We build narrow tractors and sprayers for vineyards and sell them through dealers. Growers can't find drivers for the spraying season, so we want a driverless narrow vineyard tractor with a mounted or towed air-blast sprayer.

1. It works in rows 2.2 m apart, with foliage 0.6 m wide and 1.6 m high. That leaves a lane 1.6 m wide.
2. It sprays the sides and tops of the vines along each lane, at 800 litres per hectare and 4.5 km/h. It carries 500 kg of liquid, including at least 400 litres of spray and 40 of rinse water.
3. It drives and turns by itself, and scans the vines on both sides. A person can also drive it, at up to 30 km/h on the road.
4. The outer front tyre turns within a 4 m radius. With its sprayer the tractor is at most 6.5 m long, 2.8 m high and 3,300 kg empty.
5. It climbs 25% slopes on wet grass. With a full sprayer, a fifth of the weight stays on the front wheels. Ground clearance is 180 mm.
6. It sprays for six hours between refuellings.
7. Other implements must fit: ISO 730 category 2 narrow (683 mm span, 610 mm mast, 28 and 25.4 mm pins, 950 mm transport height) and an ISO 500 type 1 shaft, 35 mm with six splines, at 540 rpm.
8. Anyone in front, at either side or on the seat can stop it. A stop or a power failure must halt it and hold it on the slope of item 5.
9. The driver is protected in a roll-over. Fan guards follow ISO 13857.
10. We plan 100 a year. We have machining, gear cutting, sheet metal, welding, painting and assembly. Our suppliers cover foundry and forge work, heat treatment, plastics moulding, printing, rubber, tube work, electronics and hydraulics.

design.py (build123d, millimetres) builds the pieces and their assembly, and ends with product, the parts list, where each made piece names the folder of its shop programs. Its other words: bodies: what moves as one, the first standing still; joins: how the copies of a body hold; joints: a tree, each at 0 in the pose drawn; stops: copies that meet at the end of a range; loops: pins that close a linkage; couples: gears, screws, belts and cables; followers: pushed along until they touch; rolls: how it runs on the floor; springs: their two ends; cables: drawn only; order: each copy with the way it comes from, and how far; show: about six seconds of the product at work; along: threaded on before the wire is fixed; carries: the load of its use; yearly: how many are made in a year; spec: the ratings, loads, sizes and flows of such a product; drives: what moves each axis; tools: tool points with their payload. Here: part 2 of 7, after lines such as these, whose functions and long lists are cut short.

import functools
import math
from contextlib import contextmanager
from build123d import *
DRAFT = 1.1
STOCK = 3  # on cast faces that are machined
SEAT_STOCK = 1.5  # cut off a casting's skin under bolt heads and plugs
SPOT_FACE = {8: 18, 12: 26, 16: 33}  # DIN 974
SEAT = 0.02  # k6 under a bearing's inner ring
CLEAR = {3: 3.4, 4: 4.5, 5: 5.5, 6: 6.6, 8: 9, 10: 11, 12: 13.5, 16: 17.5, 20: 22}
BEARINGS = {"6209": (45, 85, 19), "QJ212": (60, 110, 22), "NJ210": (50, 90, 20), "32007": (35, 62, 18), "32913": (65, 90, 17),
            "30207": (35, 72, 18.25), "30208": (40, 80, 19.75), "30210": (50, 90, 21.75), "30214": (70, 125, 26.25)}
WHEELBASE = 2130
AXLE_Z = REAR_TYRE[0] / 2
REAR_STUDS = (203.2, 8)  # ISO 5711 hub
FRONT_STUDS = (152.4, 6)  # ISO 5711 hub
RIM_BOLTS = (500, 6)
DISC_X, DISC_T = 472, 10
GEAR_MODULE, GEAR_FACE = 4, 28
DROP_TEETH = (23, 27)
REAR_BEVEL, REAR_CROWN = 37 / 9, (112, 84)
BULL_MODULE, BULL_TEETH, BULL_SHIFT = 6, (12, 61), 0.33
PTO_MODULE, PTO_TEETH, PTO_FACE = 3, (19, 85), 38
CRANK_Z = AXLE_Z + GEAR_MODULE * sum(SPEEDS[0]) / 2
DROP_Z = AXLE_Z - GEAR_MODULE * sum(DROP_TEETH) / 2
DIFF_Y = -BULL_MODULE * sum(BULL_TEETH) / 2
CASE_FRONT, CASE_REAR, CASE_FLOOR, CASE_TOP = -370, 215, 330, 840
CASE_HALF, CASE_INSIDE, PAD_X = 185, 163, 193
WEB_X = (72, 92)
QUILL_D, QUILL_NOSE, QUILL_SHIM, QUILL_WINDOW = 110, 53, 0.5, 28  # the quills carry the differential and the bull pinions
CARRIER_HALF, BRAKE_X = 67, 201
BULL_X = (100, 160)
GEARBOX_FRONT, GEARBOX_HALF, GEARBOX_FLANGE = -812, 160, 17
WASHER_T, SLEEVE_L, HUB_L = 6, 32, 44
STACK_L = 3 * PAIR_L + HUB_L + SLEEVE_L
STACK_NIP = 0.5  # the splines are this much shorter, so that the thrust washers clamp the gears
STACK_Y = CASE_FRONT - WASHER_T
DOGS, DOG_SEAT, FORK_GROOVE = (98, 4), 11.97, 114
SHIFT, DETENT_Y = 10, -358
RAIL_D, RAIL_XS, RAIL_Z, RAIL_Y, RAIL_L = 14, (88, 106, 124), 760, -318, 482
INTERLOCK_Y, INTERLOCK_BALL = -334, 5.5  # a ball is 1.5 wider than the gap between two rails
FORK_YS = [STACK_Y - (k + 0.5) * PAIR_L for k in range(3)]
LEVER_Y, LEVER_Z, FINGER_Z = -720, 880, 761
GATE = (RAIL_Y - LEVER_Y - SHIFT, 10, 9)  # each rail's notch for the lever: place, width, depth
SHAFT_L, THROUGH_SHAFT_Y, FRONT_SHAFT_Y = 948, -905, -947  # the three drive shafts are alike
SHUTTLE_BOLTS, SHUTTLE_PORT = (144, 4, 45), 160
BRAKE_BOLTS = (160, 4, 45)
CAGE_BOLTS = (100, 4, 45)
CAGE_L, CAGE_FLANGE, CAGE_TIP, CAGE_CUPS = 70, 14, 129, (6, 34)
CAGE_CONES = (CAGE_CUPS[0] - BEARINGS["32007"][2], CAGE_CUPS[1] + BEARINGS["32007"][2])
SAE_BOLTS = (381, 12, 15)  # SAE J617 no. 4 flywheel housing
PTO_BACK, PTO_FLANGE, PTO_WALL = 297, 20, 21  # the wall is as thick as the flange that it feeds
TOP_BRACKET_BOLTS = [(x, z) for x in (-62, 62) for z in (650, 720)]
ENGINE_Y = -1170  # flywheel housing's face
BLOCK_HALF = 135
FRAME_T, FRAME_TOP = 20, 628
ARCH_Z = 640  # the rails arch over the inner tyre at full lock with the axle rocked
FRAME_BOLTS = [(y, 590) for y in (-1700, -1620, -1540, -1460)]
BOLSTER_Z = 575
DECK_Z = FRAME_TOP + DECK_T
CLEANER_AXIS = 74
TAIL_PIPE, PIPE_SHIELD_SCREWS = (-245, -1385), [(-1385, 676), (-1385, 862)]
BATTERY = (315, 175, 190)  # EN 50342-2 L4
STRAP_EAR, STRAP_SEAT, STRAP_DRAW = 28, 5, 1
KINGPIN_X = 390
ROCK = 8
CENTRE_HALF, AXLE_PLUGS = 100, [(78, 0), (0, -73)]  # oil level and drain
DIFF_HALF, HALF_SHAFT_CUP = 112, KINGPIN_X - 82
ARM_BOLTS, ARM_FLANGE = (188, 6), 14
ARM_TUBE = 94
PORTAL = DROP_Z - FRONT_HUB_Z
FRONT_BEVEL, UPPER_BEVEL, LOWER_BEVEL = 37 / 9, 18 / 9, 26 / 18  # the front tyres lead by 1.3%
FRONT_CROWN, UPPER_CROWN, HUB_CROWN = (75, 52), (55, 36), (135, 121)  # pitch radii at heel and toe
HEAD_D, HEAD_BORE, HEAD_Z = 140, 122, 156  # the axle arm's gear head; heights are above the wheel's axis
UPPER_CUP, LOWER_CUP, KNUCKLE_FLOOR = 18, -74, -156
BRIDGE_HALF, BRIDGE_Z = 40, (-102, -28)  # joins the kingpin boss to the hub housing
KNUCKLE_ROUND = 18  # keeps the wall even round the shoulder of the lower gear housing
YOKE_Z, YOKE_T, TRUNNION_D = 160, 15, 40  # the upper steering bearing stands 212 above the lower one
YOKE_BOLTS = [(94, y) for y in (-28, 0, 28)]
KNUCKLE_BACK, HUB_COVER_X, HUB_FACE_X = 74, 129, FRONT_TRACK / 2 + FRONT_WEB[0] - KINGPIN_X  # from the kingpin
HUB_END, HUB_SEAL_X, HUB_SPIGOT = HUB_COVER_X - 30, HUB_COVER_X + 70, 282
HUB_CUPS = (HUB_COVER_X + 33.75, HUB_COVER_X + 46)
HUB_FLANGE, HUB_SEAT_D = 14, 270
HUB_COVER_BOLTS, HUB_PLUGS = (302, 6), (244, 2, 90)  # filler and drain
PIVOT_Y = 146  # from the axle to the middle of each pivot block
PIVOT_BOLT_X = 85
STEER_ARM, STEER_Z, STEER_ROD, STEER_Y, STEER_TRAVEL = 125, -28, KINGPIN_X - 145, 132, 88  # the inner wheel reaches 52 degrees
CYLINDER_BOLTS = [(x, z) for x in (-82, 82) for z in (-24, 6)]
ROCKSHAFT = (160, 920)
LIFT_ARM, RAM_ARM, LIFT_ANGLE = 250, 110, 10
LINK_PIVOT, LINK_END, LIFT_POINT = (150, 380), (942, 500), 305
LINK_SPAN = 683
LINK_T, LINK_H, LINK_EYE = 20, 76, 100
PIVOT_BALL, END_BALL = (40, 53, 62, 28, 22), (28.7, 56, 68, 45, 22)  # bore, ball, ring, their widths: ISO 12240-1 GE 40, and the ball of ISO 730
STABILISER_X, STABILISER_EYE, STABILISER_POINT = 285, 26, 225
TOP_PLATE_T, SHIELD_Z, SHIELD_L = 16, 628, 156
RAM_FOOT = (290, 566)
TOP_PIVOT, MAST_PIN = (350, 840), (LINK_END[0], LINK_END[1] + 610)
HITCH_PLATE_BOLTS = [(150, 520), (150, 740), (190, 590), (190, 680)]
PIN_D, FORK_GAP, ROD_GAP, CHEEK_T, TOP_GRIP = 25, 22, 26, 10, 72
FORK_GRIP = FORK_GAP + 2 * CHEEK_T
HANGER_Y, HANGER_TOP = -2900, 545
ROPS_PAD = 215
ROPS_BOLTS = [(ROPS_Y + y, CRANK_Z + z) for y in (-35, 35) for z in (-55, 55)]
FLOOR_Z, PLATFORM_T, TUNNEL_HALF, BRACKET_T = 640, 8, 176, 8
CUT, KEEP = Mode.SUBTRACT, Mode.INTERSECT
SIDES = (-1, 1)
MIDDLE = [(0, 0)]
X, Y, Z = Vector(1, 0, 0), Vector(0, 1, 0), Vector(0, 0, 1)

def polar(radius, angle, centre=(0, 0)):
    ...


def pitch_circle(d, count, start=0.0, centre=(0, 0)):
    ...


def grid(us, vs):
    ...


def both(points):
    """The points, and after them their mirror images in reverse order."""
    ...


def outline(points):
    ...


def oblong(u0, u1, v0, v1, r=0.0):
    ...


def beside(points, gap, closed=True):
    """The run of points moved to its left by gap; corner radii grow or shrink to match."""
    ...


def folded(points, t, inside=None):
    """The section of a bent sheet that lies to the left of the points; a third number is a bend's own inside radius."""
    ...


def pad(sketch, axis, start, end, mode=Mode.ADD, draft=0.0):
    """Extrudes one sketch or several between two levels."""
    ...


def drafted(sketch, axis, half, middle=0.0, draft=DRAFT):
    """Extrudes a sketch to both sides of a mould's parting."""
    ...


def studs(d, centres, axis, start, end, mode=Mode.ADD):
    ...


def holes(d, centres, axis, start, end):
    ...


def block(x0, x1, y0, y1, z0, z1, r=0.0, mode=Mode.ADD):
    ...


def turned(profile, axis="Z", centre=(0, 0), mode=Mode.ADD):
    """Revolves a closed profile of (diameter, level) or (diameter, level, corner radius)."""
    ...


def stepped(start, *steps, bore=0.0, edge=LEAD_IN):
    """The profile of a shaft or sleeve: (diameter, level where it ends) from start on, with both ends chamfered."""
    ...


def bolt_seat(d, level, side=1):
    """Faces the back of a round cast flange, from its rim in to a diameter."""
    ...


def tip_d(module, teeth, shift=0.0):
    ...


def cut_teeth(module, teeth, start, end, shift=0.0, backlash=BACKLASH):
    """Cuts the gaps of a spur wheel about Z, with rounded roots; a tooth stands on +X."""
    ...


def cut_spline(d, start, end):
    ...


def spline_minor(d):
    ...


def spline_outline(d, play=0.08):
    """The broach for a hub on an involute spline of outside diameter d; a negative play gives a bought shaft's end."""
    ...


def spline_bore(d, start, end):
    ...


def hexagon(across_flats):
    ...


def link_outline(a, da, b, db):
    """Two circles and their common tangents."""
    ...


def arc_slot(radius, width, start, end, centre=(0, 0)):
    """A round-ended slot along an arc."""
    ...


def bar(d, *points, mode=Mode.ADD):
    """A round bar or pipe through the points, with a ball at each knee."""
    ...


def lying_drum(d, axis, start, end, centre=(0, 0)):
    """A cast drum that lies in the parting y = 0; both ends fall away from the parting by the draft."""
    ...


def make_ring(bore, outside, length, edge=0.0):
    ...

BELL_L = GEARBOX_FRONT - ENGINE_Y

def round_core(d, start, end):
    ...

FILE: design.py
def make_bearing_cage(solid=False):
    """Carries a drive pinion in two bearings; on the front axle its outside is the rocking pivot."""
    with BuildPart() as cage:
        turned(stepped(-8, (79.96, 0), (114, CAGE_FLANGE), (79.92, CAGE_L)))
        if not solid:
            turned([(0, -8), (64, -8), (62, -7), (62, CAGE_CUPS[0]), (55, CAGE_CUPS[0]), (55, CAGE_CUPS[1]), (62, CAGE_CUPS[1]), (62, CAGE_L - 1), (64, CAGE_L), (0, CAGE_L)], mode=CUT)
        holes(CLEAR[8], pitch_circle(*CAGE_BOLTS), "Z", 0, CAGE_FLANGE)
    return cage.part


# ---------------------------------------------------------------- Shafts and gears
def make_main_shaft():
    """Hollow: the power take-off's shaft runs through it."""
    with BuildPart() as shaft:
        turned(stepped(-25, (45 + SEAT, 0), (60, STACK_L - STACK_NIP), (45 + SEAT, STACK_L + 25), (38, STACK_L + 40), (45, STACK_L + 84), bore=31))
        cut_spline(60, 0, STACK_L)
        cut_spline(45, STACK_L + 40, STACK_L + 84)
    return shaft.part


def make_drive_shaft():
    with BuildPart() as shaft:
        turned(stepped(0, (30, 40), (23, 55), (30, SHAFT_L - 55), (23, SHAFT_L - 40), (30, SHAFT_L)))
        cut_spline(30, 0, 40)
        cut_spline(30, SHAFT_L - 40, SHAFT_L)
    return shaft.part


def make_coupling():
    with BuildPart() as sleeve:
        turned(stepped(-40, (45, 40)))
        spline_bore(30, -40, 40)
        holes(6, MIDDLE, "X", -30, 30)
    return sleeve.part


def make_fixed_gear(teeth):
    with BuildPart() as gear:
        turned(stepped(0, (72, SLEEVE_L - GEAR_FACE), (tip_d(GEAR_MODULE, teeth), SLEEVE_L), edge=0))
        cut_teeth(GEAR_MODULE, teeth, SLEEVE_L - GEAR_FACE, SLEEVE_L)
        spline_bore(60, 0, SLEEVE_L)
    return gear.part


def make_free_gear(teeth):
    with BuildPart() as gear:
        turned([(78, 0), (tip_d(GEAR_MODULE, teeth), 0), (tip_d(GEAR_MODULE, teeth), GEAR_FACE), (78, GEAR_FACE), (76, GEAR_FACE - 1), (76, 1)])
        cut_teeth(GEAR_MODULE, teeth, 0, GEAR_FACE)
        holes(CLEAR[12], pitch_circle(DOGS[0], 3 * DOGS[1]), "Z", 0, GEAR_FACE)
    return gear.part


def make_gear_sleeve():
    with BuildPart() as sleeve:
        turned(stepped(0, (84, 3.8), (69.96, SLEEVE_L), edge=0.5))
        spline_bore(60, 0, SLEEVE_L)
    return sleeve.part


def make_dog_hub():
    with BuildPart() as hub:
        turned(stepped(-HUB_L / 2, (80, HUB_L / 2), edge=0))
        cut_spline(80, -HUB_L / 2, HUB_L / 2)
        spline_bore(60, -HUB_L / 2, HUB_L / 2)
    return hub.part


def make_dog_sleeve():
    with BuildPart() as sleeve:
        turned(stepped(-12, (130, -4.1), (FORK_GROOVE, 4.1), (130, 12), edge=0))
        spline_bore(80, -12, 12)
        holes(DOG_SEAT, pitch_circle(*DOGS), "Z", -12, 12)
    return sleeve.part


def make_shift_fork():
    rise = RAIL_Z - AXLE_Z
    with BuildPart() as fork:
        pad(outline([(-8, -75, 4), (76, -75, 60), (118, 110, 60), (136, rise - 16, 8), (136, rise + 14, 8), (76, rise + 14, 8), (76, 130, 60), (38, 75, 30), (-8, 75, 4)]), "Z", -4, 4)
        pad(link_outline((0, 0), FORK_GROOVE + 0.6, (-60, 0), FORK_GROOVE + 0.6), "Z", -4, 4, CUT)
        holes(RAIL_D + 0.1, [(x, rise) for x in RAIL_XS], "Z", -4, 4)
        holes(4, [(x, 0) for x in RAIL_XS], "Y", rise - 14, rise + 14)
    return fork.part


def make_shift_rail():
    gate, wide, deep = GATE
    lock = RAIL_Y - INTERLOCK_Y
    with BuildPart() as rail:
        notches = [(d, RAIL_Y - DETENT_Y + k * SHIFT + end) for k in (-1, 0, 1) for d, end in ((RAIL_D, -3), (11, 3))]
        turned(stepped(0, (RAIL_D, lock - 2.5), (10.8, lock + 2.5), *notches, (RAIL_D, RAIL_L)))
        block(RAIL_D / 2 - deep, RAIL_D, -RAIL_D, RAIL_D, gate - wide / 2, gate + wide / 2, mode=CUT)
        holes(4, [(0, RAIL_Y - y) for y in FORK_YS], "X", -10, 10)
        holes(3.2, [(0, lock)], "Y", -10, 10)
    return rail.part


def make_ball(d):
    with BuildPart() as ball:
        Sphere(d / 2)
    return ball.part


def make_lever_tower():
    with BuildPart() as tower:
        pad(oblong(-28, 28, -58, 58, 12), "Z", CASE_TOP + PLATFORM_T - LEVER_Z, -26)
        turned([(0, -26), (54, -26), (46, 10), (0, 10)])
        turned([(0, -40), (36, -40), (20, 0), (26, 10), (0, 10)], mode=CUT)
        Sphere(17.05, mode=CUT)
        holes(CLEAR[10], [(0, -45), (0, 45)], "Z", -40, -26)
    return tower.part


def make_gear_lever():
    """In neutral the rails' notches line up, and the finger passes across them."""
    reach = FINGER_Z - LEVER_Z
    with BuildPart() as lever:
        Sphere(17)
        turned([(0, reach), (7, reach), (14, 0), (0, 0)])
        studs(9.6, [(0, reach)], "X", -5, 5)
        block(-6, 6, -6, 6, reach - 6, reach - 2, mode=CUT)
        bar(13, (0, 0, 0), (0, 0, 60), (110, 110, 170))
        with Locations((110, 110, 170)):
            Sphere(22)
    return lever.part


def make_drop_shaft():
    gear = tip_d(GEAR_MODULE, DROP_TEETH[1])
    with BuildPart() as shaft:
        steps = stepped(-64, (gear, -36), (44, CAGE_CONES[0]), (35 + SEAT, CAGE_CONES[1]), (33, CAGE_CONES[1] + 2.5), (35 + SEAT, 60), (32, 74), (23, 89), (30, CAGE_TIP))
        turned([(0, -64), (gear, -64), *steps[3:]])
        cut_teeth(GEAR_MODULE, DROP_TEETH[1], -64, -36)
        cut_spline(30, 89, CAGE_TIP)
    return shaft.part


def make_circlip():
    with BuildPart() as clip:
        turned(stepped(0, (42, 2.5), bore=33, edge=0))
        block(0, 25, -2, 2, 0, 2.5, mode=CUT)
    return clip.part


def make_bull_pinion():
    with BuildPart() as shaft:
        turned(stepped(18, (40, 55), (34, WEB_X[0]), (50 + SEAT, WEB_X[1]), (60, 98), (tip_d(BULL_MODULE, BULL_TEETH[0], BULL_SHIFT), 162), (60, BRAKE_X - 25), (50 + SEAT, BRAKE_X - 5), (34, BRAKE_X + 12), (40, BRAKE_X + 52)))
        cut_teeth(BULL_MODULE, BULL_TEETH[0], 98, 162, BULL_SHIFT)
        cut_spline(40, 18, 55)
        cut_spline(40, BRAKE_X + 12, BRAKE_X + 52)
    return shaft.part


BULL_D, BULL_JIG_HOLES = round(tip_d(BULL_MODULE, BULL_TEETH[1], -BULL_SHIFT)), pitch_circle(220, 6, 30)


def bull_gear_blank(stock):
    face = BULL_X[1] - BULL_X[0]
    with BuildPart() as blank:
        studs(BULL_D + 2 * stock, MIDDLE, "Z", 0, face)
        holes(74, pitch_circle(220, 6), "Z", 0, face)
    return blank.part


def make_bull_gear():
    face = BULL_X[1] - BULL_X[0]
    with BuildPart() as gear:
        add(bull_gear_blank(0))
        holes(CLEAR[6], BULL_JIG_HOLES, "Z", 0, face)
        spline_bore(70, 0, face)
        cut_teeth(BULL_MODULE, BULL_TEETH[1], 0, face, -BULL_SHIFT)
    return gear.part


def make_wheel_shaft():
    with BuildPart() as shaft:
        turned(stepped(BULL_X[0] + 0.5, (70, 166), (58, 186), (70 + SEAT, 399), (58, 420), (70, DISC_X + 7.5)))
        cut_spline(70, BULL_X[0], 166)
        cut_spline(70, 420, DISC_X + 8)
        holes(20, MIDDLE, "Z", BULL_X[0], BULL_X[0] + 40)
        holes(20, MIDDLE, "Z", DISC_X - 32, DISC_X + 8)
    return shaft.part


def make_rear_hub():
    with BuildPart() as hub:
        turned(stepped(PAD_X + 180 + BEARINGS["30214"][2], (95, DISC_X - 20), (236, DISC_X), (150, DISC_X + 8)))
        spline_bore(70, 390, DISC_X + 8)
        holes(16, pitch_circle(*REAR_STUDS), "Z", DISC_X - 20, DISC_X)
    return hub.part


def make_wheel_disc():
    with BuildPart() as plate:
        studs(RIM_BOLTS[0] + 46, MIDDLE, "Z", 0, DISC_T)
        holes(150.4, MIDDLE, "Z", 0, DISC_T)
        holes(CLEAR[16], pitch_circle(*REAR_STUDS) + pitch_circle(*RIM_BOLTS), "Z", 0, DISC_T)
        pad([arc_slot(200, 56, a + 20, a + 40) for a in range(0, 360, 60)], "Z", 0, DISC_T, CUT)
    return plate.part


def make_pto_pinion():
    with BuildPart() as shaft:
        turned(stepped(-90, (40, -42), (34, -25), (45 + SEAT, -WASHER_T), (49, 0), (tip_d(PTO_MODULE, PTO_TEETH[0]), PTO_FACE), (49, PTO_FACE + WASHER_T), (45 + SEAT, PTO_FACE + 25)))
        cut_teeth(PTO_MODULE, PTO_TEETH[0], 0, PTO_FACE)
        cut_spline(40, -90, -42)
    return shaft.part


def make_pto_gear():
    with BuildPart() as gear:
        studs(tip_d(PTO_MODULE, PTO_TEETH[1]), MIDDLE, "Z", 0, PTO_FACE)
        cut_teeth(PTO_MODULE, PTO_TEETH[1], 0, PTO_FACE)
        spline_bore(60, 0, PTO_FACE)
    return gear.part


STUB = (34.85, 8.6, 12.2, 76, 6)  # ISO 500 type 1: diameter, width of the six splines, floor of their flanks, length; width of a flank's cut
STUB_TIP, STUB_GROOVE = 164, (29.4, 38)  # the groove's diameter, and its distance from the tip
YOKE_BOLT = (20.8, -93)


def stub_steps(tip):
    d, back = STUB_GROOVE
    return (STUB[0], tip - back - 5.1), (d, tip - back + 5.1), (STUB[0], tip)


def cut_stub(tip):
    _, width, floor, length, cut = STUB
    with BuildPart() as flanks:
        for side in SIDES:
            pad(link_outline((side * (width + cut) / 2, tip - length), cut, (side * (width + cut) / 2, tip + 10), cut), "X", floor, 20)
    with PolarLocations(0, 6):
        add(flanks.part, mode=CUT)


def make_pto_shaft():
    with BuildPart() as shaft:
        turned(stepped(-25, (45 + SEAT, 0), (60, PTO_FACE - STACK_NIP), (45 + SEAT, PTO_FACE + 25), (35, 80), *stub_steps(STUB_TIP)))
        cut_spline(60, 0, PTO_FACE)
        cut_stub(STUB_TIP)
    return shaft.part


# ---------------------------------------------------------------- Bought drive units; bevel wheels are drawn as their pitch cones
def make_differential(radius, toe, ratio, half, size, spline):
    """The carrier with its crown wheel, whose teeth run from the radius in to the toe; each hub takes the cone of a bearing of this size."""
    hub, shoulder = BEARINGS[size][0] + SEAT, half - BEARINGS[size][2]
    with BuildPart() as unit:
        turned([(0, -half), (hub, -half), (hub, -shoulder), (hub + 10, -shoulder), (hub + 10, -0.4 * radius), (1.2 * radius, -0.35 * radius), (1.2 * radius, toe / ratio + 0.3), (2 * toe, toe / ratio + 0.3),
                (2 * radius, radius / ratio + 0.3), (2 * radius, 0.42 * radius), (hub + 10, shoulder), (hub, shoulder), (hub, half), (0, half)])
        for side in SIDES:
            spline_bore(spline, side * (half - 52), side * half)
    return unit.part


def make_lock_coil():
    """Rides on the carrier, and draws the dog ring in it into a side gear; its skirt grips the nose of a quill."""
    with BuildPart() as coil:
        turned([(75.2, 45), (140, 45), (140, 66), (QUILL_D + 1, 66), (QUILL_D - 0.06, 65), (QUILL_D - 0.06, 49.5), (75.2, 49.5)])
    return coil.part


def make_rear_pinion():
    """Forged in one piece with the gearbox's output shaft, and lapped with its crown wheel."""
    stack, (radius, toe) = DIFF_Y - STACK_Y, REAR_CROWN
    with BuildPart() as pinion:
        shaft = stepped(radius + 6, (72, stack - WASHER_T - BEARINGS["QJ212"][2]), (60 + SEAT, stack), (60, stack + STACK_L - STACK_NIP), (45 + SEAT, stack + STACK_L + 24), edge=0)
        turned([(0, toe), (2 * toe / REAR_BEVEL, toe), (2 * radius / REAR_BEVEL, radius), *shaft[1:]])
        cut_spline(60, stack, stack + STACK_L)
        studs(45, MIDDLE, "Z", stack + STACK_L + 24, stack + STACK_L + 33.5)
    return pinion.part


def make_shaft_nut(d, outside, high):
    with BuildPart() as nut:
        turned(stepped(0, (outside, high), bore=d, edge=0))
        pad([Rot(0, 0, a) * oblong(outside / 2 - 2, outside, -2.5, 2.5) for a in range(0, 360, 90)], "Z", 0, high, CUT)
    return nut.part


def make_front_pinion():
    with BuildPart() as pinion:
        cone = [(2 * r / FRONT_BEVEL, r - CENTRE_HALF) for r in FRONT_CROWN[::-1]]
        turned([(0, cone[0][1]), *cone, *stepped(-20, (44, CAGE_CONES[0]), (35 + SEAT, CAGE_CONES[1] - 2), (35, 61), (32, 74), (24, 89), edge=0)[1:]])
        pad(outline(spline_outline(30, -0.04)), "Z", 89, CAGE_TIP)
    return pinion.part


def make_front_clutch_case():
    """Sits on the nose of the drop shaft's cage."""
    with BuildPart() as case:
        turned([(81, 40), (100, 40), (100, 62), (140, 70), (140, 176, 10), (50.1, 176), (50.1, 166), (124, 166), (124, 84), (66, 84), (66, CAGE_L), (79.9, CAGE_L), (79.9, 41)])
    return case.part


def make_front_clutch():
    """Drum and hub are drawn as one, engaged"""
    with BuildPart() as rotor:
        turned(stepped(89, (120, 165.9), (50, 175), edge=0))
        spline_bore(30, 89, CAGE_TIP + 0.2)
        spline_bore(30, GEARBOX_FRONT - FRONT_SHAFT_Y - 0.2, 175)
    return rotor.part


def make_brake_housing():
    with BuildPart() as housing:
        turned([(80, -5), (89.9, -5), (89.9, 0), (184, 0), (184, 18), (136, 18), (132, 66, 10), (0, 66), (0, 56), (116, 56), (116, 10), (80, 10)])
        holes(CLEAR[12], pitch_circle(*BRAKE_BOLTS), "Z", 0, 18)
        studs(18, MIDDLE, "Z", 66, 76)
    return housing.part


def make_brake_discs():
    with BuildPart() as pack:
        turned(stepped(10.1, (115.8, 16), (60, 23), (115.8, 29), (60, 37), (115.8, 43), (60, 50), (115.8, 55.9), edge=0))
        spline_bore(40, 10, 56)
    return pack.part


def make_shuttle_case():
    with BuildPart() as case:
        turned([(70.1, 20), (180, 20), (180, 110), (168, 116), (168, 240, 14), (80, 250), (80, 280), (44.1, 280), (44.1, 52), (70.1, 52)])
        holes(CLEAR[8], pitch_circle(*SHUTTLE_BOLTS), "Z", 20, 32)
        holes(26, pitch_circle(150, 4, 45), "Z", 32, 280)
        block(-30, 30, 70, 112, 130, 220, 5)
    return case.part


def make_shuttle_input():
    with BuildPart() as shaft:
        turned(stepped(52.1, (44, 290), (28, BELL_L + 40), edge=0))
        pad(outline(spline_outline(35, -0.04)), "Z", BELL_L + 40, BELL_L + 80)
        spline_bore(30, 52, 93.3)
    return shaft.part


def make_shuttle_output():
    with BuildPart() as hub:
        turned(stepped(-10.9, (56, 4), (70, 51.9), edge=0))
        spline_bore(45, -11, 52)
    return hub.part


def make_pto_clutch():
    """Oil pressure closes it; drum, hub and rotary feed are drawn as one, engaged"""
    with BuildPart() as clutch:
        turned([(0, 0), (56, 0), (56, 36), (130, 40), (130, 110), (104, 110), (104, 104), (56, 104), (56, CASE_REAR - 19), (0, CASE_REAR - 19)])
        spline_bore(30, 0, 43.3)
        spline_bore(40, 130, CASE_REAR)
    return clutch.part


def make_screw_in_sensor(thread, reach, body, high):
    with BuildPart() as sensor:
        studs(thread, MIDDLE, "Z", -reach, 0)
        pad(hexagon(body), "Z", 0, 8)
        studs(body - 3, MIDDLE, "Z", 8, high)
    return sensor.part


# ---------------------------------------------------------------- Engine, about the middle of its flywheel face
ENGINE_PADS = [(y - ENGINE_Y, z - CRANK_Z) for y, z in ROPS_BOLTS]
ENGINE_FEET = [(y - ENGINE_Y, z - CRANK_Z) for y, z in FRAME_BOLTS]
FIREWALL_FEET = [(-118, -60), (118, -60)]
HEAD_TOP, FILTER_Z = 325, 415
PUMP_SEAT = [(-330, 20), (-330, 110)]


def make_engine():
    with BuildPart() as engine:
        turned([(0, -130), (410, -130, 25), (410, 0), (340, 0), (340, -110), (0, -110)], "Y")
        for side in SIDES:
            block(side * 175, side * ROPS_PAD, -122, -8, -80, 80)
            block(side * 28, side * 105, -700, -150, -300, -150, 14)  # the sump straddles the front drive shaft
        block(-135, 135, -100, -10, 175, 215)
        block(-BLOCK_HALF, BLOCK_HALF, -730, -125, -180, 250, 8)
        block(-115, 115, -720, -150, 240, HEAD_TOP, 10)
        block(-80, 80, -705, -330, 300, 420, 24)
        block(-110, 110, -770, -720, -90, 240, 16)
        block(-175, -105, -660, -220, 258, 322, 18)  # inlet manifold
        bar(26, (-150, -640, 368), (-150, -340, 368))  # common rail
        bar(56, (165, -650, 285), (165, -230, 285))  # exhaust manifold
        for y in range(-620, -340, 85):
            bar(9, (-150, y, 310), (-150, y, 400), (-60, y, 400))
            bar(40, (100, y, 285), (165, y, 285))
            block(-BLOCK_HALF - 8, BLOCK_HALF + 8, y - 62, y - 50, 40, 220)
        turned([(0, -540), (60, -540), (60, -520), (120, -520, 18), (120, -470, 18), (50, -470), (50, -440), (110, -440, 18), (110, -390, 18), (0, -390)], "Y", (195, 345))  # turbocharger
        bar(100, (175, -380, 130), (175, -120, 130))  # starter
        bar(130, (190, -770, 170), (190, -620, 170))  # alternator
        bar(90, (-130, -520, 130), (-250, -520, 130))  # oil filter
        bar(50, (0, -850, 220), (0, -760, 220))  # water pump
        holes(70.1, MIDDLE, "Y", -780, -100)
        holes(10, pitch_circle(*SAE_BOLTS), "Y", 0, -22)
        holes(10, FIREWALL_FEET, "Z", 215, 195)
        holes(10, PUMP_SEAT, "X", -BLOCK_HALF, 22 - BLOCK_HALF)
        for side in SIDES:
            holes(16, ENGINE_PADS, "X", side * ROPS_PAD, side * (ROPS_PAD - 30))
            holes(16, ENGINE_FEET, "X", side * BLOCK_HALF, side * (BLOCK_HALF - 30))
    return engine.part


def make_crankshaft():
    with BuildPart() as crank:
        turned(stepped(38, (90, 60), (320, 109.8), (70, 770.2), (140, 805), edge=0))
        spline_bore(35, 38, 80.2)
    return crank.part


def make_exhaust():
    """The tail pipe blows out to the right, above the hoses and clear of grass and fuel tank."""
    x, y = TAIL_PIPE[0], TAIL_PIPE[1] - ENGINE_Y
    with BuildPart() as exhaust:
        turned([(0, -200), (168, -200, 25), (168, 200, 25), (0, 200)], "X", (y, FILTER_Z))
        block(-90, 90, -260, -170, HEAD_TOP, HEAD_TOP + 25)
        bar(52, (150, -260, FILTER_Z), (190, -352, 425))
        bar(52, (-180, y, FILTER_Z), (x, y, FILTER_Z - 20), (x, y, -85), (-420, y - 50, -85))
    return exhaust.part


def make_cooling_fan():
    """The engine's own belt turns it; it is drawn at rest, without the belt"""
    with BuildPart() as fan:
        studs(130, [(0, 220)], "Y", -895, -850)
        for k in range(7):
            with Locations(Pos(0, -873, 220) * Rot(0, 360 * k / 7, 0) * Pos(112, 0, 0) * Rot(30, 0, 0)):
                Box(120, 4, 70)
    return fan.part


def make_hydraulic_pump():
    with BuildPart() as pump:
        block(-14, 0, -35, 35, -60, 60)
        block(-90, -14, -45, 45, -30, 30, 8)
        bar(70, (-55, 0, -25), (-55, 0, -125))
        holes(CLEAR[10], [(0, -45), (0, 45)], "X", -14, 0)
        holes(26, [(0, -45)], "X", -100, -14)
    return pump.part


def make_radiator():
    with BuildPart() as radiator:
        block(-235, 235, -35, 35, 130, 480)
        for z in range(150, 470, 20):
            block(-220, 220, -35, -31, z, z + 8, mode=CUT)
        block(-240, 240, -42, 42, 470, 515, 14)
        block(-240, 240, -42, 42, 110, 140, 12)
        block(-110, 110, -30, 30, 0, 115)
        block(-150, 150, -30, 30, 0, 6)
        turned([(380, 35), (392, 35), (386, 135), (380, 135)], "Y", (0, CRANK_Z + 220 - DECK_Z))
        block(-180, 180, -85, -35, 190, 400, 6)  # charge air and oil coolers
        holes(CLEAR[8], [(-124, 0), (124, 0)], "Z", 0, 6)
    return radiator.part


def make_air_cleaner():
    with BuildPart() as cleaner:
        turned([(0, -170), (130, -170, 16), (130, 110), (138, 110), (138, 170, 16), (0, 170)], "X", (CLEANER_AXIS, 0))
        for side in SIDES:
            block(side * 70, side * 100, 0, CLEANER_AXIS, -20, 20)
        holes(8, [(-85, 0), (85, 0)], "Y", 0, 20)
    return cleaner.part


def make_battery():
    with BuildPart() as battery:
        block(-BATTERY[0] / 2, BATTERY[0] / 2, -BATTERY[1] / 2, BATTERY[1] / 2, 0, BATTERY[2] - STRAP_SEAT, 4)
        pad([oblong(-145, 145, side * 20.2, side * 80) for side in SIDES], "Z", BATTERY[2] - STRAP_SEAT, BATTERY[2])
        studs(18, [(-115, -55), (115, -55)], "Z", 190, 208)
    return battery.part


def make_valve_block(sections):
    """Solenoid valves on a manifold with two fixing ears."""
    half = 24 * sections
    with BuildPart() as valves:
        block(-half - 22, half + 22, -20, 20, 0, 6)
        block(-half, half, -30, 30, 0, 50)
        studs(36, [(48 * k + 24 - half, 0) for k in range(sections)], "Z", 50, 100)
        holes(CLEAR[8], [(-half - 12, 0), (half + 12, 0)], "Z", 0, 6)
    return valves.part


# ---------------------------------------------------------------- Front frame and axle
ROCK_STOP = DROP_Z + ARM_TUBE / 2 / math.cos(math.radians(ROCK)) + (BLOCK_HALF + FRAME_T) * math.tan(math.radians(ROCK))


def make_frame_rail():
    with BuildPart() as rail:
        pad(outline([(-1420, 550, 15), (-1420, FRAME_TOP, 15), (-1665, FRAME_TOP, 40), (-1765, ARCH_Z + 85, 60), (-1965, ARCH_Z + 85, 60), (-2085, FRAME_TOP, 40),
                     (HANGER_Y + 60, FRAME_TOP), (HANGER_Y + 60, 480, 10), (HANGER_Y + FRAME_T, 480), (HANGER_Y + FRAME_T, 370), (HANGER_Y + 120, 370, 30), (-2560, 550, 60),
                     (-WHEELBASE - 90, 550, 20), (-WHEELBASE - 40, ROCK_STOP, 10), (-WHEELBASE + 40, ROCK_STOP, 10), (-WHEELBASE + 90, 550, 20),
                     (-1975, 550, 20), (-1925, ARCH_Z, 40), (-1800, ARCH_Z, 40), (-1725, 550, 20)]), "X", -FRAME_T / 2, FRAME_T / 2)
        holes(CLEAR[16], FRAME_BOLTS, "X", -FRAME_T, FRAME_T)
    return rail.part


def make_bolster():
    with BuildPart() as plate:
        block(-BLOCK_HALF, BLOCK_HALF, -180, 180, 0, FRAME_T)
        holes(16, grid((-PIVOT_BOLT_X, PIVOT_BOLT_X), (-PIVOT_Y, PIVOT_Y)), "Z", 0, FRAME_T)
    return plate.part


def make_pivot_block():
    top = BOLSTER_Z - DROP_Z
    with BuildPart() as bearing:
        pad(outline(both([(58, -58, 50), (58, top - 20, 12), (105, top - 20), (105, top)])), "Z", -12.5, 12.5)
        holes(85, MIDDLE, "Z", -13, 13)
        holes(CLEAR[16], [(-PIVOT_BOLT_X, 0), (PIVOT_BOLT_X, 0)], "Y", top - 30, top)
    return bearing.part


def axle_centre_blank():
    with BuildPart() as blank:
        drafted(oblong(-CENTRE_HALF - 4.5, CENTRE_HALF + 4.5, -113, 113, 40), "X", CENTRE_HALF + STOCK)
    return blank.part


def axle_centre_core():
    with BuildPart() as core:
        add(round_core(152, -CENTRE_HALF - STOCK, CENTRE_HALF + STOCK), rotation=(0, 90, 0))
    return core.part


def make_axle_centre():
    with BuildPart() as housing:
        add(axle_centre_blank())
        block(-CENTRE_HALF, CENTRE_HALF, -CENTRE_HALF, CENTRE_HALF, -200, 200, mode=KEEP)
        add(axle_centre_core(), mode=CUT)
        holes(80, MIDDLE, "Y", -CENTRE_HALF, CENTRE_HALF)
        for side in SIDES:
            holes(160, MIDDLE, "X", side * CENTRE_HALF, side * (CENTRE_HALF - 6))
            holes(12, pitch_circle(*ARM_BOLTS, 90), "X", side * CENTRE_HALF, side * (CENTRE_HALF - 24))
            holes(8, pitch_circle(*CAGE_BOLTS), "Y", side * CENTRE_HALF, side * (CENTRE_HALF - 18))
        holes(12, CYLINDER_BOLTS, "Y", CENTRE_HALF, CENTRE_HALF - 20)
        holes(14, AXLE_PLUGS, "Y", -CENTRE_HALF, 0)
        with Locations(seats(AXLE_PLUGS, "Y", 0)):
            Cone(7, 0, 4.2, align=(Align.CENTER, Align.CENTER, Align.MIN), mode=CUT)  # the drill's point
        holes(16, AXLE_PLUGS, "Y", -CENTRE_HALF, 22 - CENTRE_HALF)
    return housing.part


def axle_arm_blank():
    """Z runs outward from the middle of the axle, and X is up."""
    with BuildPart() as blank:
        lying_drum(226, "Z", CENTRE_HALF - 6, CENTRE_HALF + ARM_FLANGE + 2)
        studs(ARM_TUBE, MIDDLE, "Z", CENTRE_HALF, KINGPIN_X)
        lying_drum(100, "X", -PORTAL - 16 - STOCK, 0, (0, KINGPIN_X))
        lying_drum(HEAD_D, "X", 22 - PORTAL, HEAD_Z - PORTAL + STOCK, (0, KINGPIN_X))
    return blank.part


def axle_arm_core():
    with BuildPart() as core:
        lying_drum(62, "Z", 40, KINGPIN_X)
        lying_drum(55, "X", -PORTAL - 65, 0, (0, KINGPIN_X))
        lying_drum(HEAD_BORE - 5, "X", 34 - PORTAL, HEAD_Z - PORTAL + 50, (0, KINGPIN_X))
    return core.part


def axle_arm_flange():
    with BuildPart() as flange:
        turned([(0, CENTRE_HALF - 4), (158, CENTRE_HALF - 4), (159.95, CENTRE_HALF - 3), (159.95, CENTRE_HALF), (220, CENTRE_HALF), (220, CENTRE_HALF + ARM_FLANGE), (0, CENTRE_HALF + ARM_FLANGE)])
    return flange.part


def make_axle_arm():
    with BuildPart() as arm:
        add(axle_arm_blank())
        turned([(0, CENTRE_HALF), (160, CENTRE_HALF), (160, CENTRE_HALF + 30), (300, CENTRE_HALF + 30), (300, 500), (0, 500)], mode=KEEP)
        add(axle_arm_flange())
        add(axle_arm_core(), mode=CUT)
        block(HEAD_Z - PORTAL, 150, -80, 80, KINGPIN_X - 80, KINGPIN_X + 80, mode=CUT)
        block(-PORTAL - 16, -150, -60, 60, KINGPIN_X - 60, KINGPIN_X + 60, mode=CUT)
        holes(80, MIDDLE, "Z", 0, DIFF_HALF)
        holes(72, MIDDLE, "Z", 0, KINGPIN_X - 20)
        holes(62, [(0, KINGPIN_X)], "X", -100, 0)
        holes(72, [(0, KINGPIN_X)], "X", UPPER_CUP - PORTAL, -38)
        holes(HEAD_BORE, [(0, KINGPIN_X)], "X", HEAD_Z - PORTAL - 40, 100)
        holes(CLEAR[12], pitch_circle(*ARM_BOLTS), "Z", CENTRE_HALF, CENTRE_HALF + ARM_FLANGE)
    return arm.part


def make_kingpin():
    """Its collar is caught between arm and knuckle. The O-ring lies outside the thrust face, so that the axle's oil reaches all of the bush."""
    with BuildPart() as pin:
        turned(stepped(-66, (59.95, -20), (98, -16), (62.06, UPPER_CUP - 1), bore=45))
    return pin.part


def make_kingpin_cap():
    """Closes the gear head; its trunnion is the upper steering bearing."""
    with BuildPart() as cap:
        turned(stepped(HEAD_Z - 36, (HEAD_BORE + 0.08, HEAD_Z), (134, YOKE_Z - 0.3), (TRUNNION_D - 0.05, YOKE_Z + YOKE_T + 1)))
        holes(10, MIDDLE, "Z", HEAD_Z - 36, YOKE_Z + YOKE_T + 1)
    return cap.part


def make_knuckle_yoke():
    """Reaches from the knuckle over the gear head, and so also keeps the wheel end on the axle."""
    with BuildPart() as plate:
        pad(outline([(-38, -38, 36), (110, -44, 8), (110, 44, 8), (-38, 38, 36)]), "Z", YOKE_Z, YOKE_Z + YOKE_T)
        holes(TRUNNION_D + 4, MIDDLE, "Z", YOKE_Z, YOKE_Z + YOKE_T)
        holes(CLEAR[12], YOKE_BOLTS, "Z", YOKE_Z, YOKE_Z + YOKE_T)
    return plate.part


def make_o_ring(bore, cord):
    with BuildPart() as ring:
        Torus((bore + cord) / 2, cord / 2)
    return ring.part


def make_kingpin_bush():
    """Pressing closes the bore to 60.02."""
    with BuildPart() as bush:
        turned(stepped(-67, (68.09, -23), (84, -20.05), bore=60.1, edge=0.5))
    return bush.part


@functools.cache
def knuckle_blank(side):
    """X runs outward from the kingpin along the wheel's axis; the steering arm points rearward."""
    with BuildPart() as blank:
        lying_drum(222, "Z", KNUCKLE_FLOOR - STOCK, -92)
        turned([(0, -200), (224, -200), (224, -89, KNUCKLE_ROUND), (0, -89)], mode=KEEP)
        lying_drum(98, "Z", -100, -21)
        lying_drum(324, "X", KNUCKLE_BACK, HUB_COVER_X + 2)
        drafted(oblong(KNUCKLE_BACK, HUB_COVER_X - 2, 130, YOKE_Z + 4), "Y", 46)
        drafted(oblong(0, KNUCKLE_BACK + 5, *BRIDGE_Z), "Y", BRIDGE_HALF)
        pad(oblong(-24, 24, STEER_Z - 42, STEER_Z - 6, 6), "Y", 0, side * (STEER_ARM + 22), draft=DRAFT)
    return blank.part


@functools.cache
def knuckle_core():
    with BuildPart() as core:
        lying_drum(194, "Z", -205, -106)
        lying_drum(HUB_SPIGOT - 6, "X", KNUCKLE_BACK + 9, HUB_COVER_X + 50)
        lying_drum(48, "Z", -115, 25)
    return core.part


def make_knuckle(side):
    with BuildPart() as knuckle:
        add(knuckle_blank(side))
        add(knuckle_core(), mode=CUT)
        block(-200, HUB_COVER_X, -200, 200, KNUCKLE_FLOOR, YOKE_Z, mode=KEEP)
        holes(12, YOKE_BOLTS, "Z", 120, YOKE_Z)
        holes(HUB_SPIGOT, MIDDLE, "X", HUB_COVER_X - 8, HUB_COVER_X)
        holes(10, pitch_circle(*HUB_COVER_BOLTS), "X", HUB_COVER_X, HUB_COVER_X - 22)
        turned([*stepped(KNUCKLE_FLOOR, (200, KNUCKLE_FLOOR + 14), (62, LOWER_CUP), (56, -71.6), edge=0)[:-1], *stepped(-68, (68, -23), (100, -10), edge=0)[1:]], mode=CUT)
        pad(link_outline((0, side * STEER_ARM), 63, (0, side * (STEER_ARM + 40)), 63), "Z", STEER_Z - 10.5, STEER_Z, CUT)
        holes(16, [(0, side * STEER_ARM)], "Z", STEER_Z - 50, STEER_Z)
    return knuckle.part


def hub_cover_blank():
    skin = HUB_COVER_X + HUB_FLANGE + SEAT_STOCK
    with BuildPart() as blank:
        turned([(0, HUB_COVER_X - 9), (HUB_SPIGOT + 5, HUB_COVER_X - 9), (HUB_SPIGOT + 6, HUB_COVER_X - STOCK), (323, HUB_COVER_X - STOCK), (322, skin), (136, skin, 16),
                (124, HUB_SEAL_X + 13), (0, HUB_SEAL_X + 13)])
    return blank.part


def make_hub_cover():
    inner, outer = HUB_COVER_X - 6, HUB_SEAL_X + 10
    with BuildPart() as cover:
        add(hub_cover_blank())
        turned([(92, inner), (HUB_SPIGOT - 2, inner), (HUB_SPIGOT - 0.05, inner + 1), (HUB_SPIGOT - 0.05, HUB_COVER_X), (340, HUB_COVER_X), (340, outer), (92, outer), (90, outer - 1),
                (90, HUB_CUPS[1]), (80, HUB_CUPS[1]), (80, HUB_CUPS[0]), (90, HUB_CUPS[0]), (90, inner + 1)], mode=KEEP)
        bolt_seat(HUB_SEAT_D, HUB_COVER_X + HUB_FLANGE)
        holes(SPOT_FACE[16], pitch_circle(*HUB_PLUGS), "Z", HUB_COVER_X + HUB_FLANGE, HUB_COVER_X + HUB_FLANGE + STOCK)
        holes(CLEAR[10], pitch_circle(*HUB_COVER_BOLTS), "Z", HUB_COVER_X, HUB_COVER_X + HUB_FLANGE)
        holes(16, pitch_circle(*HUB_PLUGS), "Z", inner, HUB_COVER_X + HUB_FLANGE)
    return cover.part


def make_front_hub():
    with BuildPart() as hub:
        turned(stepped(HUB_END + 0.5, (50, HUB_END + 23), (38.5, HUB_END + 42), (50 + SEAT, HUB_CUPS[1] + BEARINGS["30210"][2]), (70, HUB_FACE_X - 20), (184, HUB_FACE_X), (110, HUB_FACE_X + 8)))
        cut_spline(50, HUB_END, HUB_END + 23)
        holes(16, MIDDLE, "Z", HUB_END, HUB_END + 32)
        holes(16, pitch_circle(*FRONT_STUDS), "Z", HUB_FACE_X - 20, HUB_FACE_X)
    return hub.part


def make_half_shaft():
    cone, back = [(2 * r / UPPER_BEVEL, KINGPIN_X - r - 0.3) for r in UPPER_CROWN], HALF_SHAFT_CUP + BEARINGS["30207"][2]
    with BuildPart() as shaft:
        pad(outline(spline_outline(30, -0.04)), "Z", DIFF_HALF - 50, DIFF_HALF + 0.1)
        turned([*stepped(DIFF_HALF + 0.1, (33, HALF_SHAFT_CUP - 4), (35 + SEAT, back), (48, back + 2), edge=0)[:-1], *cone, (0, cone[1][1])])
    return shaft.part


def make_kingpin_shaft():
    cone, back = [(2 * r, PORTAL - r / UPPER_BEVEL - 0.3) for r in UPPER_CROWN], UPPER_CUP + BEARINGS["30207"][2]
    foot = LOWER_CUP - BEARINGS["32007"][2]
    with BuildPart() as shaft:
        turned([*stepped(foot, (35 + SEAT, back), (50, back + 1), edge=0)[:-1], (100, back + 1), *cone, (0, cone[1][1])])
        pad(outline(spline_outline(35, -0.04)), "Z", -125.5, foot)
        holes(12, MIDDLE, "Z", -126, -100)
    return shaft.part


def make_lower_bevel():
    top = LOWER_CUP - BEARINGS["32007"][2]
    with BuildPart() as pinion:
        turned([(0, top), (46, top), (46, -111), (130, -111), *((2 * r / LOWER_BEVEL, -r) for r in HUB_CROWN[::-1]), (130, -HUB_CROWN[0]), (120, -126), (0, -126)])
        spline_bore(35, -126, top)
    return pinion.part


def make_hub_bevel():
    with BuildPart() as wheel:
        turned([(0, HUB_END), (210, HUB_END), *((2 * r, r / LOWER_BEVEL + 1) for r in HUB_CROWN[::-1]), (2 * HUB_CROWN[0], HUB_END + 14), (66, HUB_END + 16), (66, HUB_END + 42), (0, HUB_END + 42)])
        spline_bore(50, HUB_END, HUB_END + 42)
    return wheel.part


def make_steering_barrel():
    with BuildPart() as barrel:
        turned(stepped(-110, (56, 110), bore=28.1), "X")
        rise = PORTAL - STEER_Z
        for side in SIDES:
            block(side * 66, side * 98, CENTRE_HALF - STEER_Y, CENTRE_HALF - STEER_Y + 16, 0, rise + 20)
            studs(18, [(side * 90, 0)], "Y", 20, 38)
        holes(CLEAR[12], [(x, z + rise) for x, z in CYLINDER_BOLTS], "Y", -40, 0)
    return barrel.part

def make_steering_rod():
    with BuildPart() as rod:
        studs(28, MIDDLE, "X", 26 - STEER_ROD, STEER_ROD - 26)
        for side in SIDES:
            block(side * (STEER_ROD - 26), side * (STEER_ROD - 23), -15, 15, -30, 14)
            pad(link_outline((side * STEER_ROD, 0), 34, (side * (STEER_ROD - 9), 0), 33), "Z", -30, -10.5)
        holes(16, [(-STEER_ROD, 0), (STEER_ROD, 0)], "Z", -30, 0)
    return rod.part


TIE_ROD = math.hypot(KINGPIN_X - STEER_ROD, STEER_Y - STEER_ARM)


def make_tie_rod():
    with BuildPart() as sleeve:
        turned(stepped(38, (28, TIE_ROD - 38)))
        holes(16, MIDDLE, "Z", 38, TIE_ROD - 38)
    return sleeve.part


def make_rod_end():
    with BuildPart() as eye:
        studs(42, MIDDLE, "Z", -7.5, 7.5)
        studs(16, MIDDLE, "X", 18, 66)
        Sphere(14.3, mode=CUT)
    return eye.part


def make_rod_end_ball():
    with BuildPart() as ball:
        Sphere(14.27)
        block(-20, 20, -20, 20, -10.5, 10.5, mode=KEEP)
        holes(16.05, MIDDLE, "Z", -11, 11)
    return ball.part


# ---------------------------------------------------------------- Wheels
def make_tyre(outside, width, rim, lugs):
    """An R-1 tread: curved bars from the shoulders to the middle, staggered left and right."""
    half, bead, base = width / 2, 0.4 * width, outside - 68
    mirror_z = lambda points: points + [(p[0], -p[1], *p[2:]) for p in points[::-1]]
    bars = []
    for side, k in grid(SIDES, range(lugs)):
        run = [(-0.62 * half, -side * 14), (0, side * 0.42 * half, 90), (0.36 * half, side * (half + 14))]
        out = Vector(polar(1, 360 * (k + (side + 1) / 4) / lugs))
        seat = Plane(out * (base / 2 - 60), Z.cross(out), out)
        bars.append(Solid.extrude(seat * outline(beside(run, 14, closed=False) + beside(run, -14, closed=False)[::-1]), out * 100))
    with BuildPart() as tyre:
        turned(mirror_z([(base - 24, half - 40), (base - 90, half - 12), (base - 90, half - 1), (outside - 40, half), (outside - 28, half - 6), (outside, 0.3 * half)]))
        add(bars, mode=KEEP)
        turned(mirror_z([(base - 30, half - 40), (base - 80, half - 22), (rim + 50, bead - 14), (rim, bead - 14), (rim, bead), (rim + 44, bead), (rim + 60, half - 4), (base - 14, half - 4, 40), (base, 0.3 * half)]))
    return tyre.part


def make_rim(tyre, web, bore, bolts, hole):
    """A drop-centre rim; web is where the disc or the ring of lugs lies."""
    _, width, d, _ = tyre
    bead = 0.4 * width
    top = [(d + 40, bead + 6), (d + 40, bead), (d, bead), (d, 55), (d - 44, 40)]
    under = [(d - 54, 43), (d - 10, 58), (d - 10, bead + 6)]
    flip = lambda points: [(a, -b) for a, b in points[::-1]]
    with BuildPart() as rim:
        turned(top + flip(top) + flip(under) + under)
        turned(stepped(web[0], (d - (50 if web[1] < 40 else 6), web[1]), bore=bore, edge=0))
        holes(hole, pitch_circle(*bolts), "Z", *web)
    return rim.part


# ---------------------------------------------------------------- Hitch
ARM_END = polar(LIFT_ARM, LIFT_ANGLE, ROCKSHAFT)
RAM_HEAD = polar(RAM_ARM, LIFT_ANGLE, ROCKSHAFT)
LINK_L = math.dist(LINK_PIVOT, LINK_END)
ROD_FOOT = tuple(a + (b - a) * LIFT_POINT / LINK_L for a, b in zip(LINK_PIVOT, LINK_END))
LIFT_ROD_L, TOP_LINK_L = math.dist(ARM_END, ROD_FOOT), math.dist(TOP_PIVOT, MAST_PIN)
HITCH_X = PAD_X + LINK_T / 2
LINK_X, BALL_X = PAD_X + PIVOT_BALL[3] / 2, LINK_SPAN / 2 + END_BALL[3] / 2 + 0.5
ROD_X, LINK_SHAFT_END = (HITCH_X + LINK_X) / 2, STABILISER_X + STABILISER_EYE / 2


def make_rockshaft():
    end = PAD_X + LINK_T - 0.5
    with BuildPart() as shaft:
        turned(stepped(-end, (50, -PAD_X + 1), (38.5, -PAD_X + 20), (49.94, PAD_X - 20), (38.5, PAD_X - 1), (50, end)))
        for side in SIDES:
            cut_spline(50, side * (PAD_X - 1), side * end)
            holes(16, MIDDLE, "Z", side * end, side * (end - 32))
    return shaft.part


def lift_arm_blank():
    with BuildPart() as arm:
        pad(link_outline((0, 0), 104, (LIFT_ARM, 0), 64), "Z", -LINK_T / 2, LINK_T / 2)
        holes(PIN_D + 0.3, [(RAM_ARM, 0), (LIFT_ARM, 0)], "Z", -LINK_T, LINK_T)
        holes(spline_minor(50), MIDDLE, "Z", -LINK_T, LINK_T)
    return arm.part


def make_lift_arm():
    with BuildPart() as arm:
        add(lift_arm_blank())
        spline_bore(50, -LINK_T, LINK_T)
    return arm.part


def make_hitch_plate():
    with BuildPart() as plate:
        pad(outline([(122, 492, 12), (RAM_FOOT[0] + 30, RAM_FOOT[1] - 23, 30), (RAM_FOOT[0] + 30, RAM_FOOT[1] + 30, 28), (240, RAM_FOOT[1] + 34, 14), (215, 770, 20), (122, 770, 12)]), "X", -LINK_T / 2, LINK_T / 2)
        holes(CLEAR[16], HITCH_PLATE_BOLTS, "X", -LINK_T, LINK_T)
        holes(PIN_D + 0.3, [RAM_FOOT], "X", -LINK_T, LINK_T)
    return plate.part


def make_lower_link():
    """Cranked outward to the implement's span, with a ball in each eye; turned over, it serves the other side."""
    crank, back = BALL_X - LINK_X, -LINK_T / 2
    with BuildPart() as blank:
        pad(link_outline((0, 0), LINK_H, (LINK_L, 0), LINK_H), "Z", -LINK_T, crank + LINK_T)
        for eye, way in ((0, 1), (LINK_L, -1)):
            pad(link_outline((eye, 0), LINK_EYE, (eye + way * 90, 0), LINK_H - 6), "Z", -LINK_T, crank + LINK_T)
    with BuildPart() as link:
        pad(folded([(-60, back), (440, back), (670, back + crank), (LINK_L + 60, back + crank)], LINK_T, 60), "Y", -LINK_EYE, LINK_EYE)
        add(blank.part, mode=KEEP)
        for d, along in ((PIVOT_BALL[2], 0), (20.5, STABILISER_POINT), (PIN_D + 0.3, LIFT_POINT), (END_BALL[2], LINK_L)):
            holes(d, [(along, 0)], "Z", -LINK_T, crank + LINK_T)
    return link.part


def make_link_ball(size, outer):
    bore, ball, ring, wide, ring_wide = size
    with BuildPart() as part:
        turned(stepped(-(ring_wide if outer else wide) / 2, (ring, (ring_wide if outer else wide) / 2), bore=bore))
        Sphere(ball / 2 + 0.03 * outer, mode=CUT if outer else KEEP)
    return part.part


def make_link_shaft():
    """Lies through the rear case, sealed in with retaining compound; its end bolts clamp balls, spacers and stabiliser eyes against the case."""
    end = LINK_SHAFT_END - 1
    with BuildPart() as shaft:
        turned(stepped(-end, (PIVOT_BALL[0] - 0.04, end)))
        for side in SIDES:
            holes(16, MIDDLE, "Z", side * end, side * (end - 32))
    return shaft.part


def make_link_spacer():
    return make_ring(PIVOT_BALL[0] + 0.1, 48, STABILISER_X - STABILISER_EYE / 2 - PAD_X - PIVOT_BALL[3], 0.5)


def make_stabiliser():
    """About its ball eye on the link shaft. With the locking pin out it telescopes, and the link swings clear of the implement's pin."""
    foot = Vector(STABILISER_POINT, 0, LINK_X + LINK_T - STABILISER_X)
    head, tail = Vector(42, 0, 0), foot + Vector(-42, 0, 12)
    along = lambda share: head + (tail - head) * share
    with BuildPart() as strut:
        studs(66, MIDDLE, "Z", 3 - STABILISER_EYE / 2, STABILISER_EYE / 2 - 3)
        studs(50, MIDDLE, "Z", -STABILISER_EYE / 2, STABILISER_EYE / 2)
        block(24, 50, -18, 18, -12, 12, 4)
        bar(34, head, along(0.7))
        bar(24, along(0.6), tail)
        block(tail.X - 10, foot.X - 22, -16, 16, foot.Z - 8, tail.Z + 15, 4)
        pad(link_outline((tail.X + 10, 0), 26, (foot.X, 0), 46), "Z", foot.Z - LINK_T / 2, foot.Z + LINK_T / 2)
        bar(14, along(0.5) - Y * 27, along(0.5) + Y * 27)
        holes(PIVOT_BALL[0], MIDDLE, "Z", -STABILISER_EYE, STABILISER_EYE)
        holes(20.5, [(foot.X, 0)], "Z", foot.Z - LINK_T, foot.Z + LINK_T)
    return strut.part


def make_linchpin_ring():
    with BuildPart() as ring:
        with Locations((0, 0, 11)):
            Torus(22, 1.75)
    return ring.part


def make_linchpin():
    """Lies along Y through a hitch pin on Z; its sprung ring snaps over the hitch pin's end."""
    with BuildPart() as pin:
        turned(stepped(-30, (11, 16), edge=1), "Y")
        block(-8, 8, 14, 28, -6, 16, 2)
        add(make_linchpin_ring(), mode=CUT)
    return pin.part


def make_pivot_bush(bolt, d, grip):
    with BuildPart() as bush:
        turned(stepped(0, (d, grip + 0.6), (d + 18, grip + 8), bore=bolt + 0.5, edge=0.5))
    return bush.part


def make_lift_rod():
    """Its turnbuckle levels the implement by 50 each way; the cross joint under the upper fork lets the link swing sideways."""
    with BuildPart() as fork:
        fork_end()
        block(50, 84, -20, 20, -FORK_GRIP / 2, FORK_GRIP / 2)
        block(-30, 70, -30, 30, -ROD_GAP / 2, ROD_GAP / 2, mode=CUT)
    with BuildPart() as rod:
        add([fork.part, Pos(LIFT_ROD_L, 0, 0) * Rot(0, 0, 180) * fork.part])
        turned(stepped(78, (27, 150), (38, 370), (27, LIFT_ROD_L - 78)), "X")
        studs(34, [(102, 0)], "Y", -19, 19)
        pad(hexagon(41), "X", 370, 384)
        pad(hexagon(41), "X", 240, 280)
    return rod.part


def fork_end():
    """A cylinder's fork about its pin; the cylinder runs along +X."""
    pad(outline([(-27, -27, 26), (58, -27), (58, 27), (-27, 27, 26)]), "Z", -FORK_GAP / 2 - CHEEK_T, FORK_GAP / 2 + CHEEK_T)
    holes(PIN_D + 0.1, MIDDLE, "Z", -30, 30)


def make_lift_barrel():
    with BuildPart() as barrel:
        fork_end()
        block(-30, 44, -30, 30, -FORK_GAP / 2, FORK_GAP / 2, mode=CUT)
        turned([(0, 50), (73, 50, 5), (73, 232), (35.1, 232), (35.1, 62), (0, 62)], "X")
    return barrel.part


def make_lift_ram():
    with BuildPart() as ram:
        fork_end()
        block(50, 88, -20, 20, -FORK_GAP / 2 - CHEEK_T, FORK_GAP / 2 + CHEEK_T)
        block(-30, 77, -30, 30, -FORK_GAP / 2, FORK_GAP / 2, mode=CUT)
        studs(35, MIDDLE, "X", 88, 252)
    return ram.part


def make_top_bracket():
    with BuildPart() as plate:
        pad(oblong(-84, 84, SHIELD_Z, 760, 10), "Y", PTO_BACK, PTO_BACK + TOP_PLATE_T)
        holes(CLEAR[12], TOP_BRACKET_BOLTS, "Y", PTO_BACK, PTO_BACK + TOP_PLATE_T)
    return plate.part


def make_yoke_shield():
    """Covers a yoke of the cardan shaft from above and from both sides."""
    with BuildPart() as shield:
        pad(folded(both([(110, 480), (110, SHIELD_Z)]), 5), "Y", 0, SHIELD_L)
    return shield.part


def make_top_lug():
    with BuildPart() as lug:
        pad(outline([(PTO_BACK + TOP_PLATE_T, 640), (PTO_BACK + 40, 640), (TOP_PIVOT[0] + 38, 790, 40), (TOP_PIVOT[0] + 38, TOP_PIVOT[1] + 36, 34), (PTO_BACK + TOP_PLATE_T, TOP_PIVOT[1] + 36, 34)]), "X", -CHEEK_T / 2, CHEEK_T / 2)
        holes(25.7, [TOP_PIVOT], "X", -CHEEK_T, CHEEK_T)
    return lug.part


def make_top_link():
    with BuildPart() as link:
        turned(stepped(20, (27, 130), (44, 142), (40, TOP_LINK_L - 130), (27, TOP_LINK_L - 20)), "X")
        studs(66, [(0, 0), (TOP_LINK_L, 0)], "Z", -15, 15)
        studs(38, [(0, 0), (TOP_LINK_L, 0)], "Z", -25.5, 25.5)
        holes(25.7, [(0, 0), (TOP_LINK_L, 0)], "Z", -30, 30)
        studs(12, [(TOP_LINK_L / 2, 0)], "Z", -80, 80)
    return link.part


def yoke(axis):
    """A cardan yoke about its cross, with its eyes on the axis named and its hub toward -Z."""
    across = "Y" if axis == "X" else "X"
    pad(outline(both([(0, -62), (46, -62, 20), (46, 16), (34, 16), (34, -46, 10), (0, -46)])), across, -16, 16)
    pad(link_outline((0, 0), 31.9, (0, -70), 31.9), axis, -50, 50, KEEP)
    holes(20.1, MIDDLE, axis, -50, 50)


def make_cardan_yoke():
    with BuildPart() as end:
        yoke("X")
        turned(stepped(-125, (56, -54)))
        block(-26, 26, 6, 34, -107, -79)
        block(26, 30, 0, 34, -107, -79, mode=CUT)
        holes(12, [YOKE_BOLT], "X", -26, 26)
        holes(29, MIDDLE, "Z", -125, -54.8)
        pad([Rot(0, 0, a) * oblong(0, 17.6, -4.4, 4.4) for a in range(0, 360, 60)], "Z", -125, -54.8, CUT)
    return end.part


def make_cardan_cross():
    with BuildPart() as cross:
        studs(38, MIDDLE, "Z", -12, 12)
        for axis in "XY":
            turned(stepped(-46, (20, -33.9), (23, 33.9), (20, 46), edge=0), axis)
    return cross.part
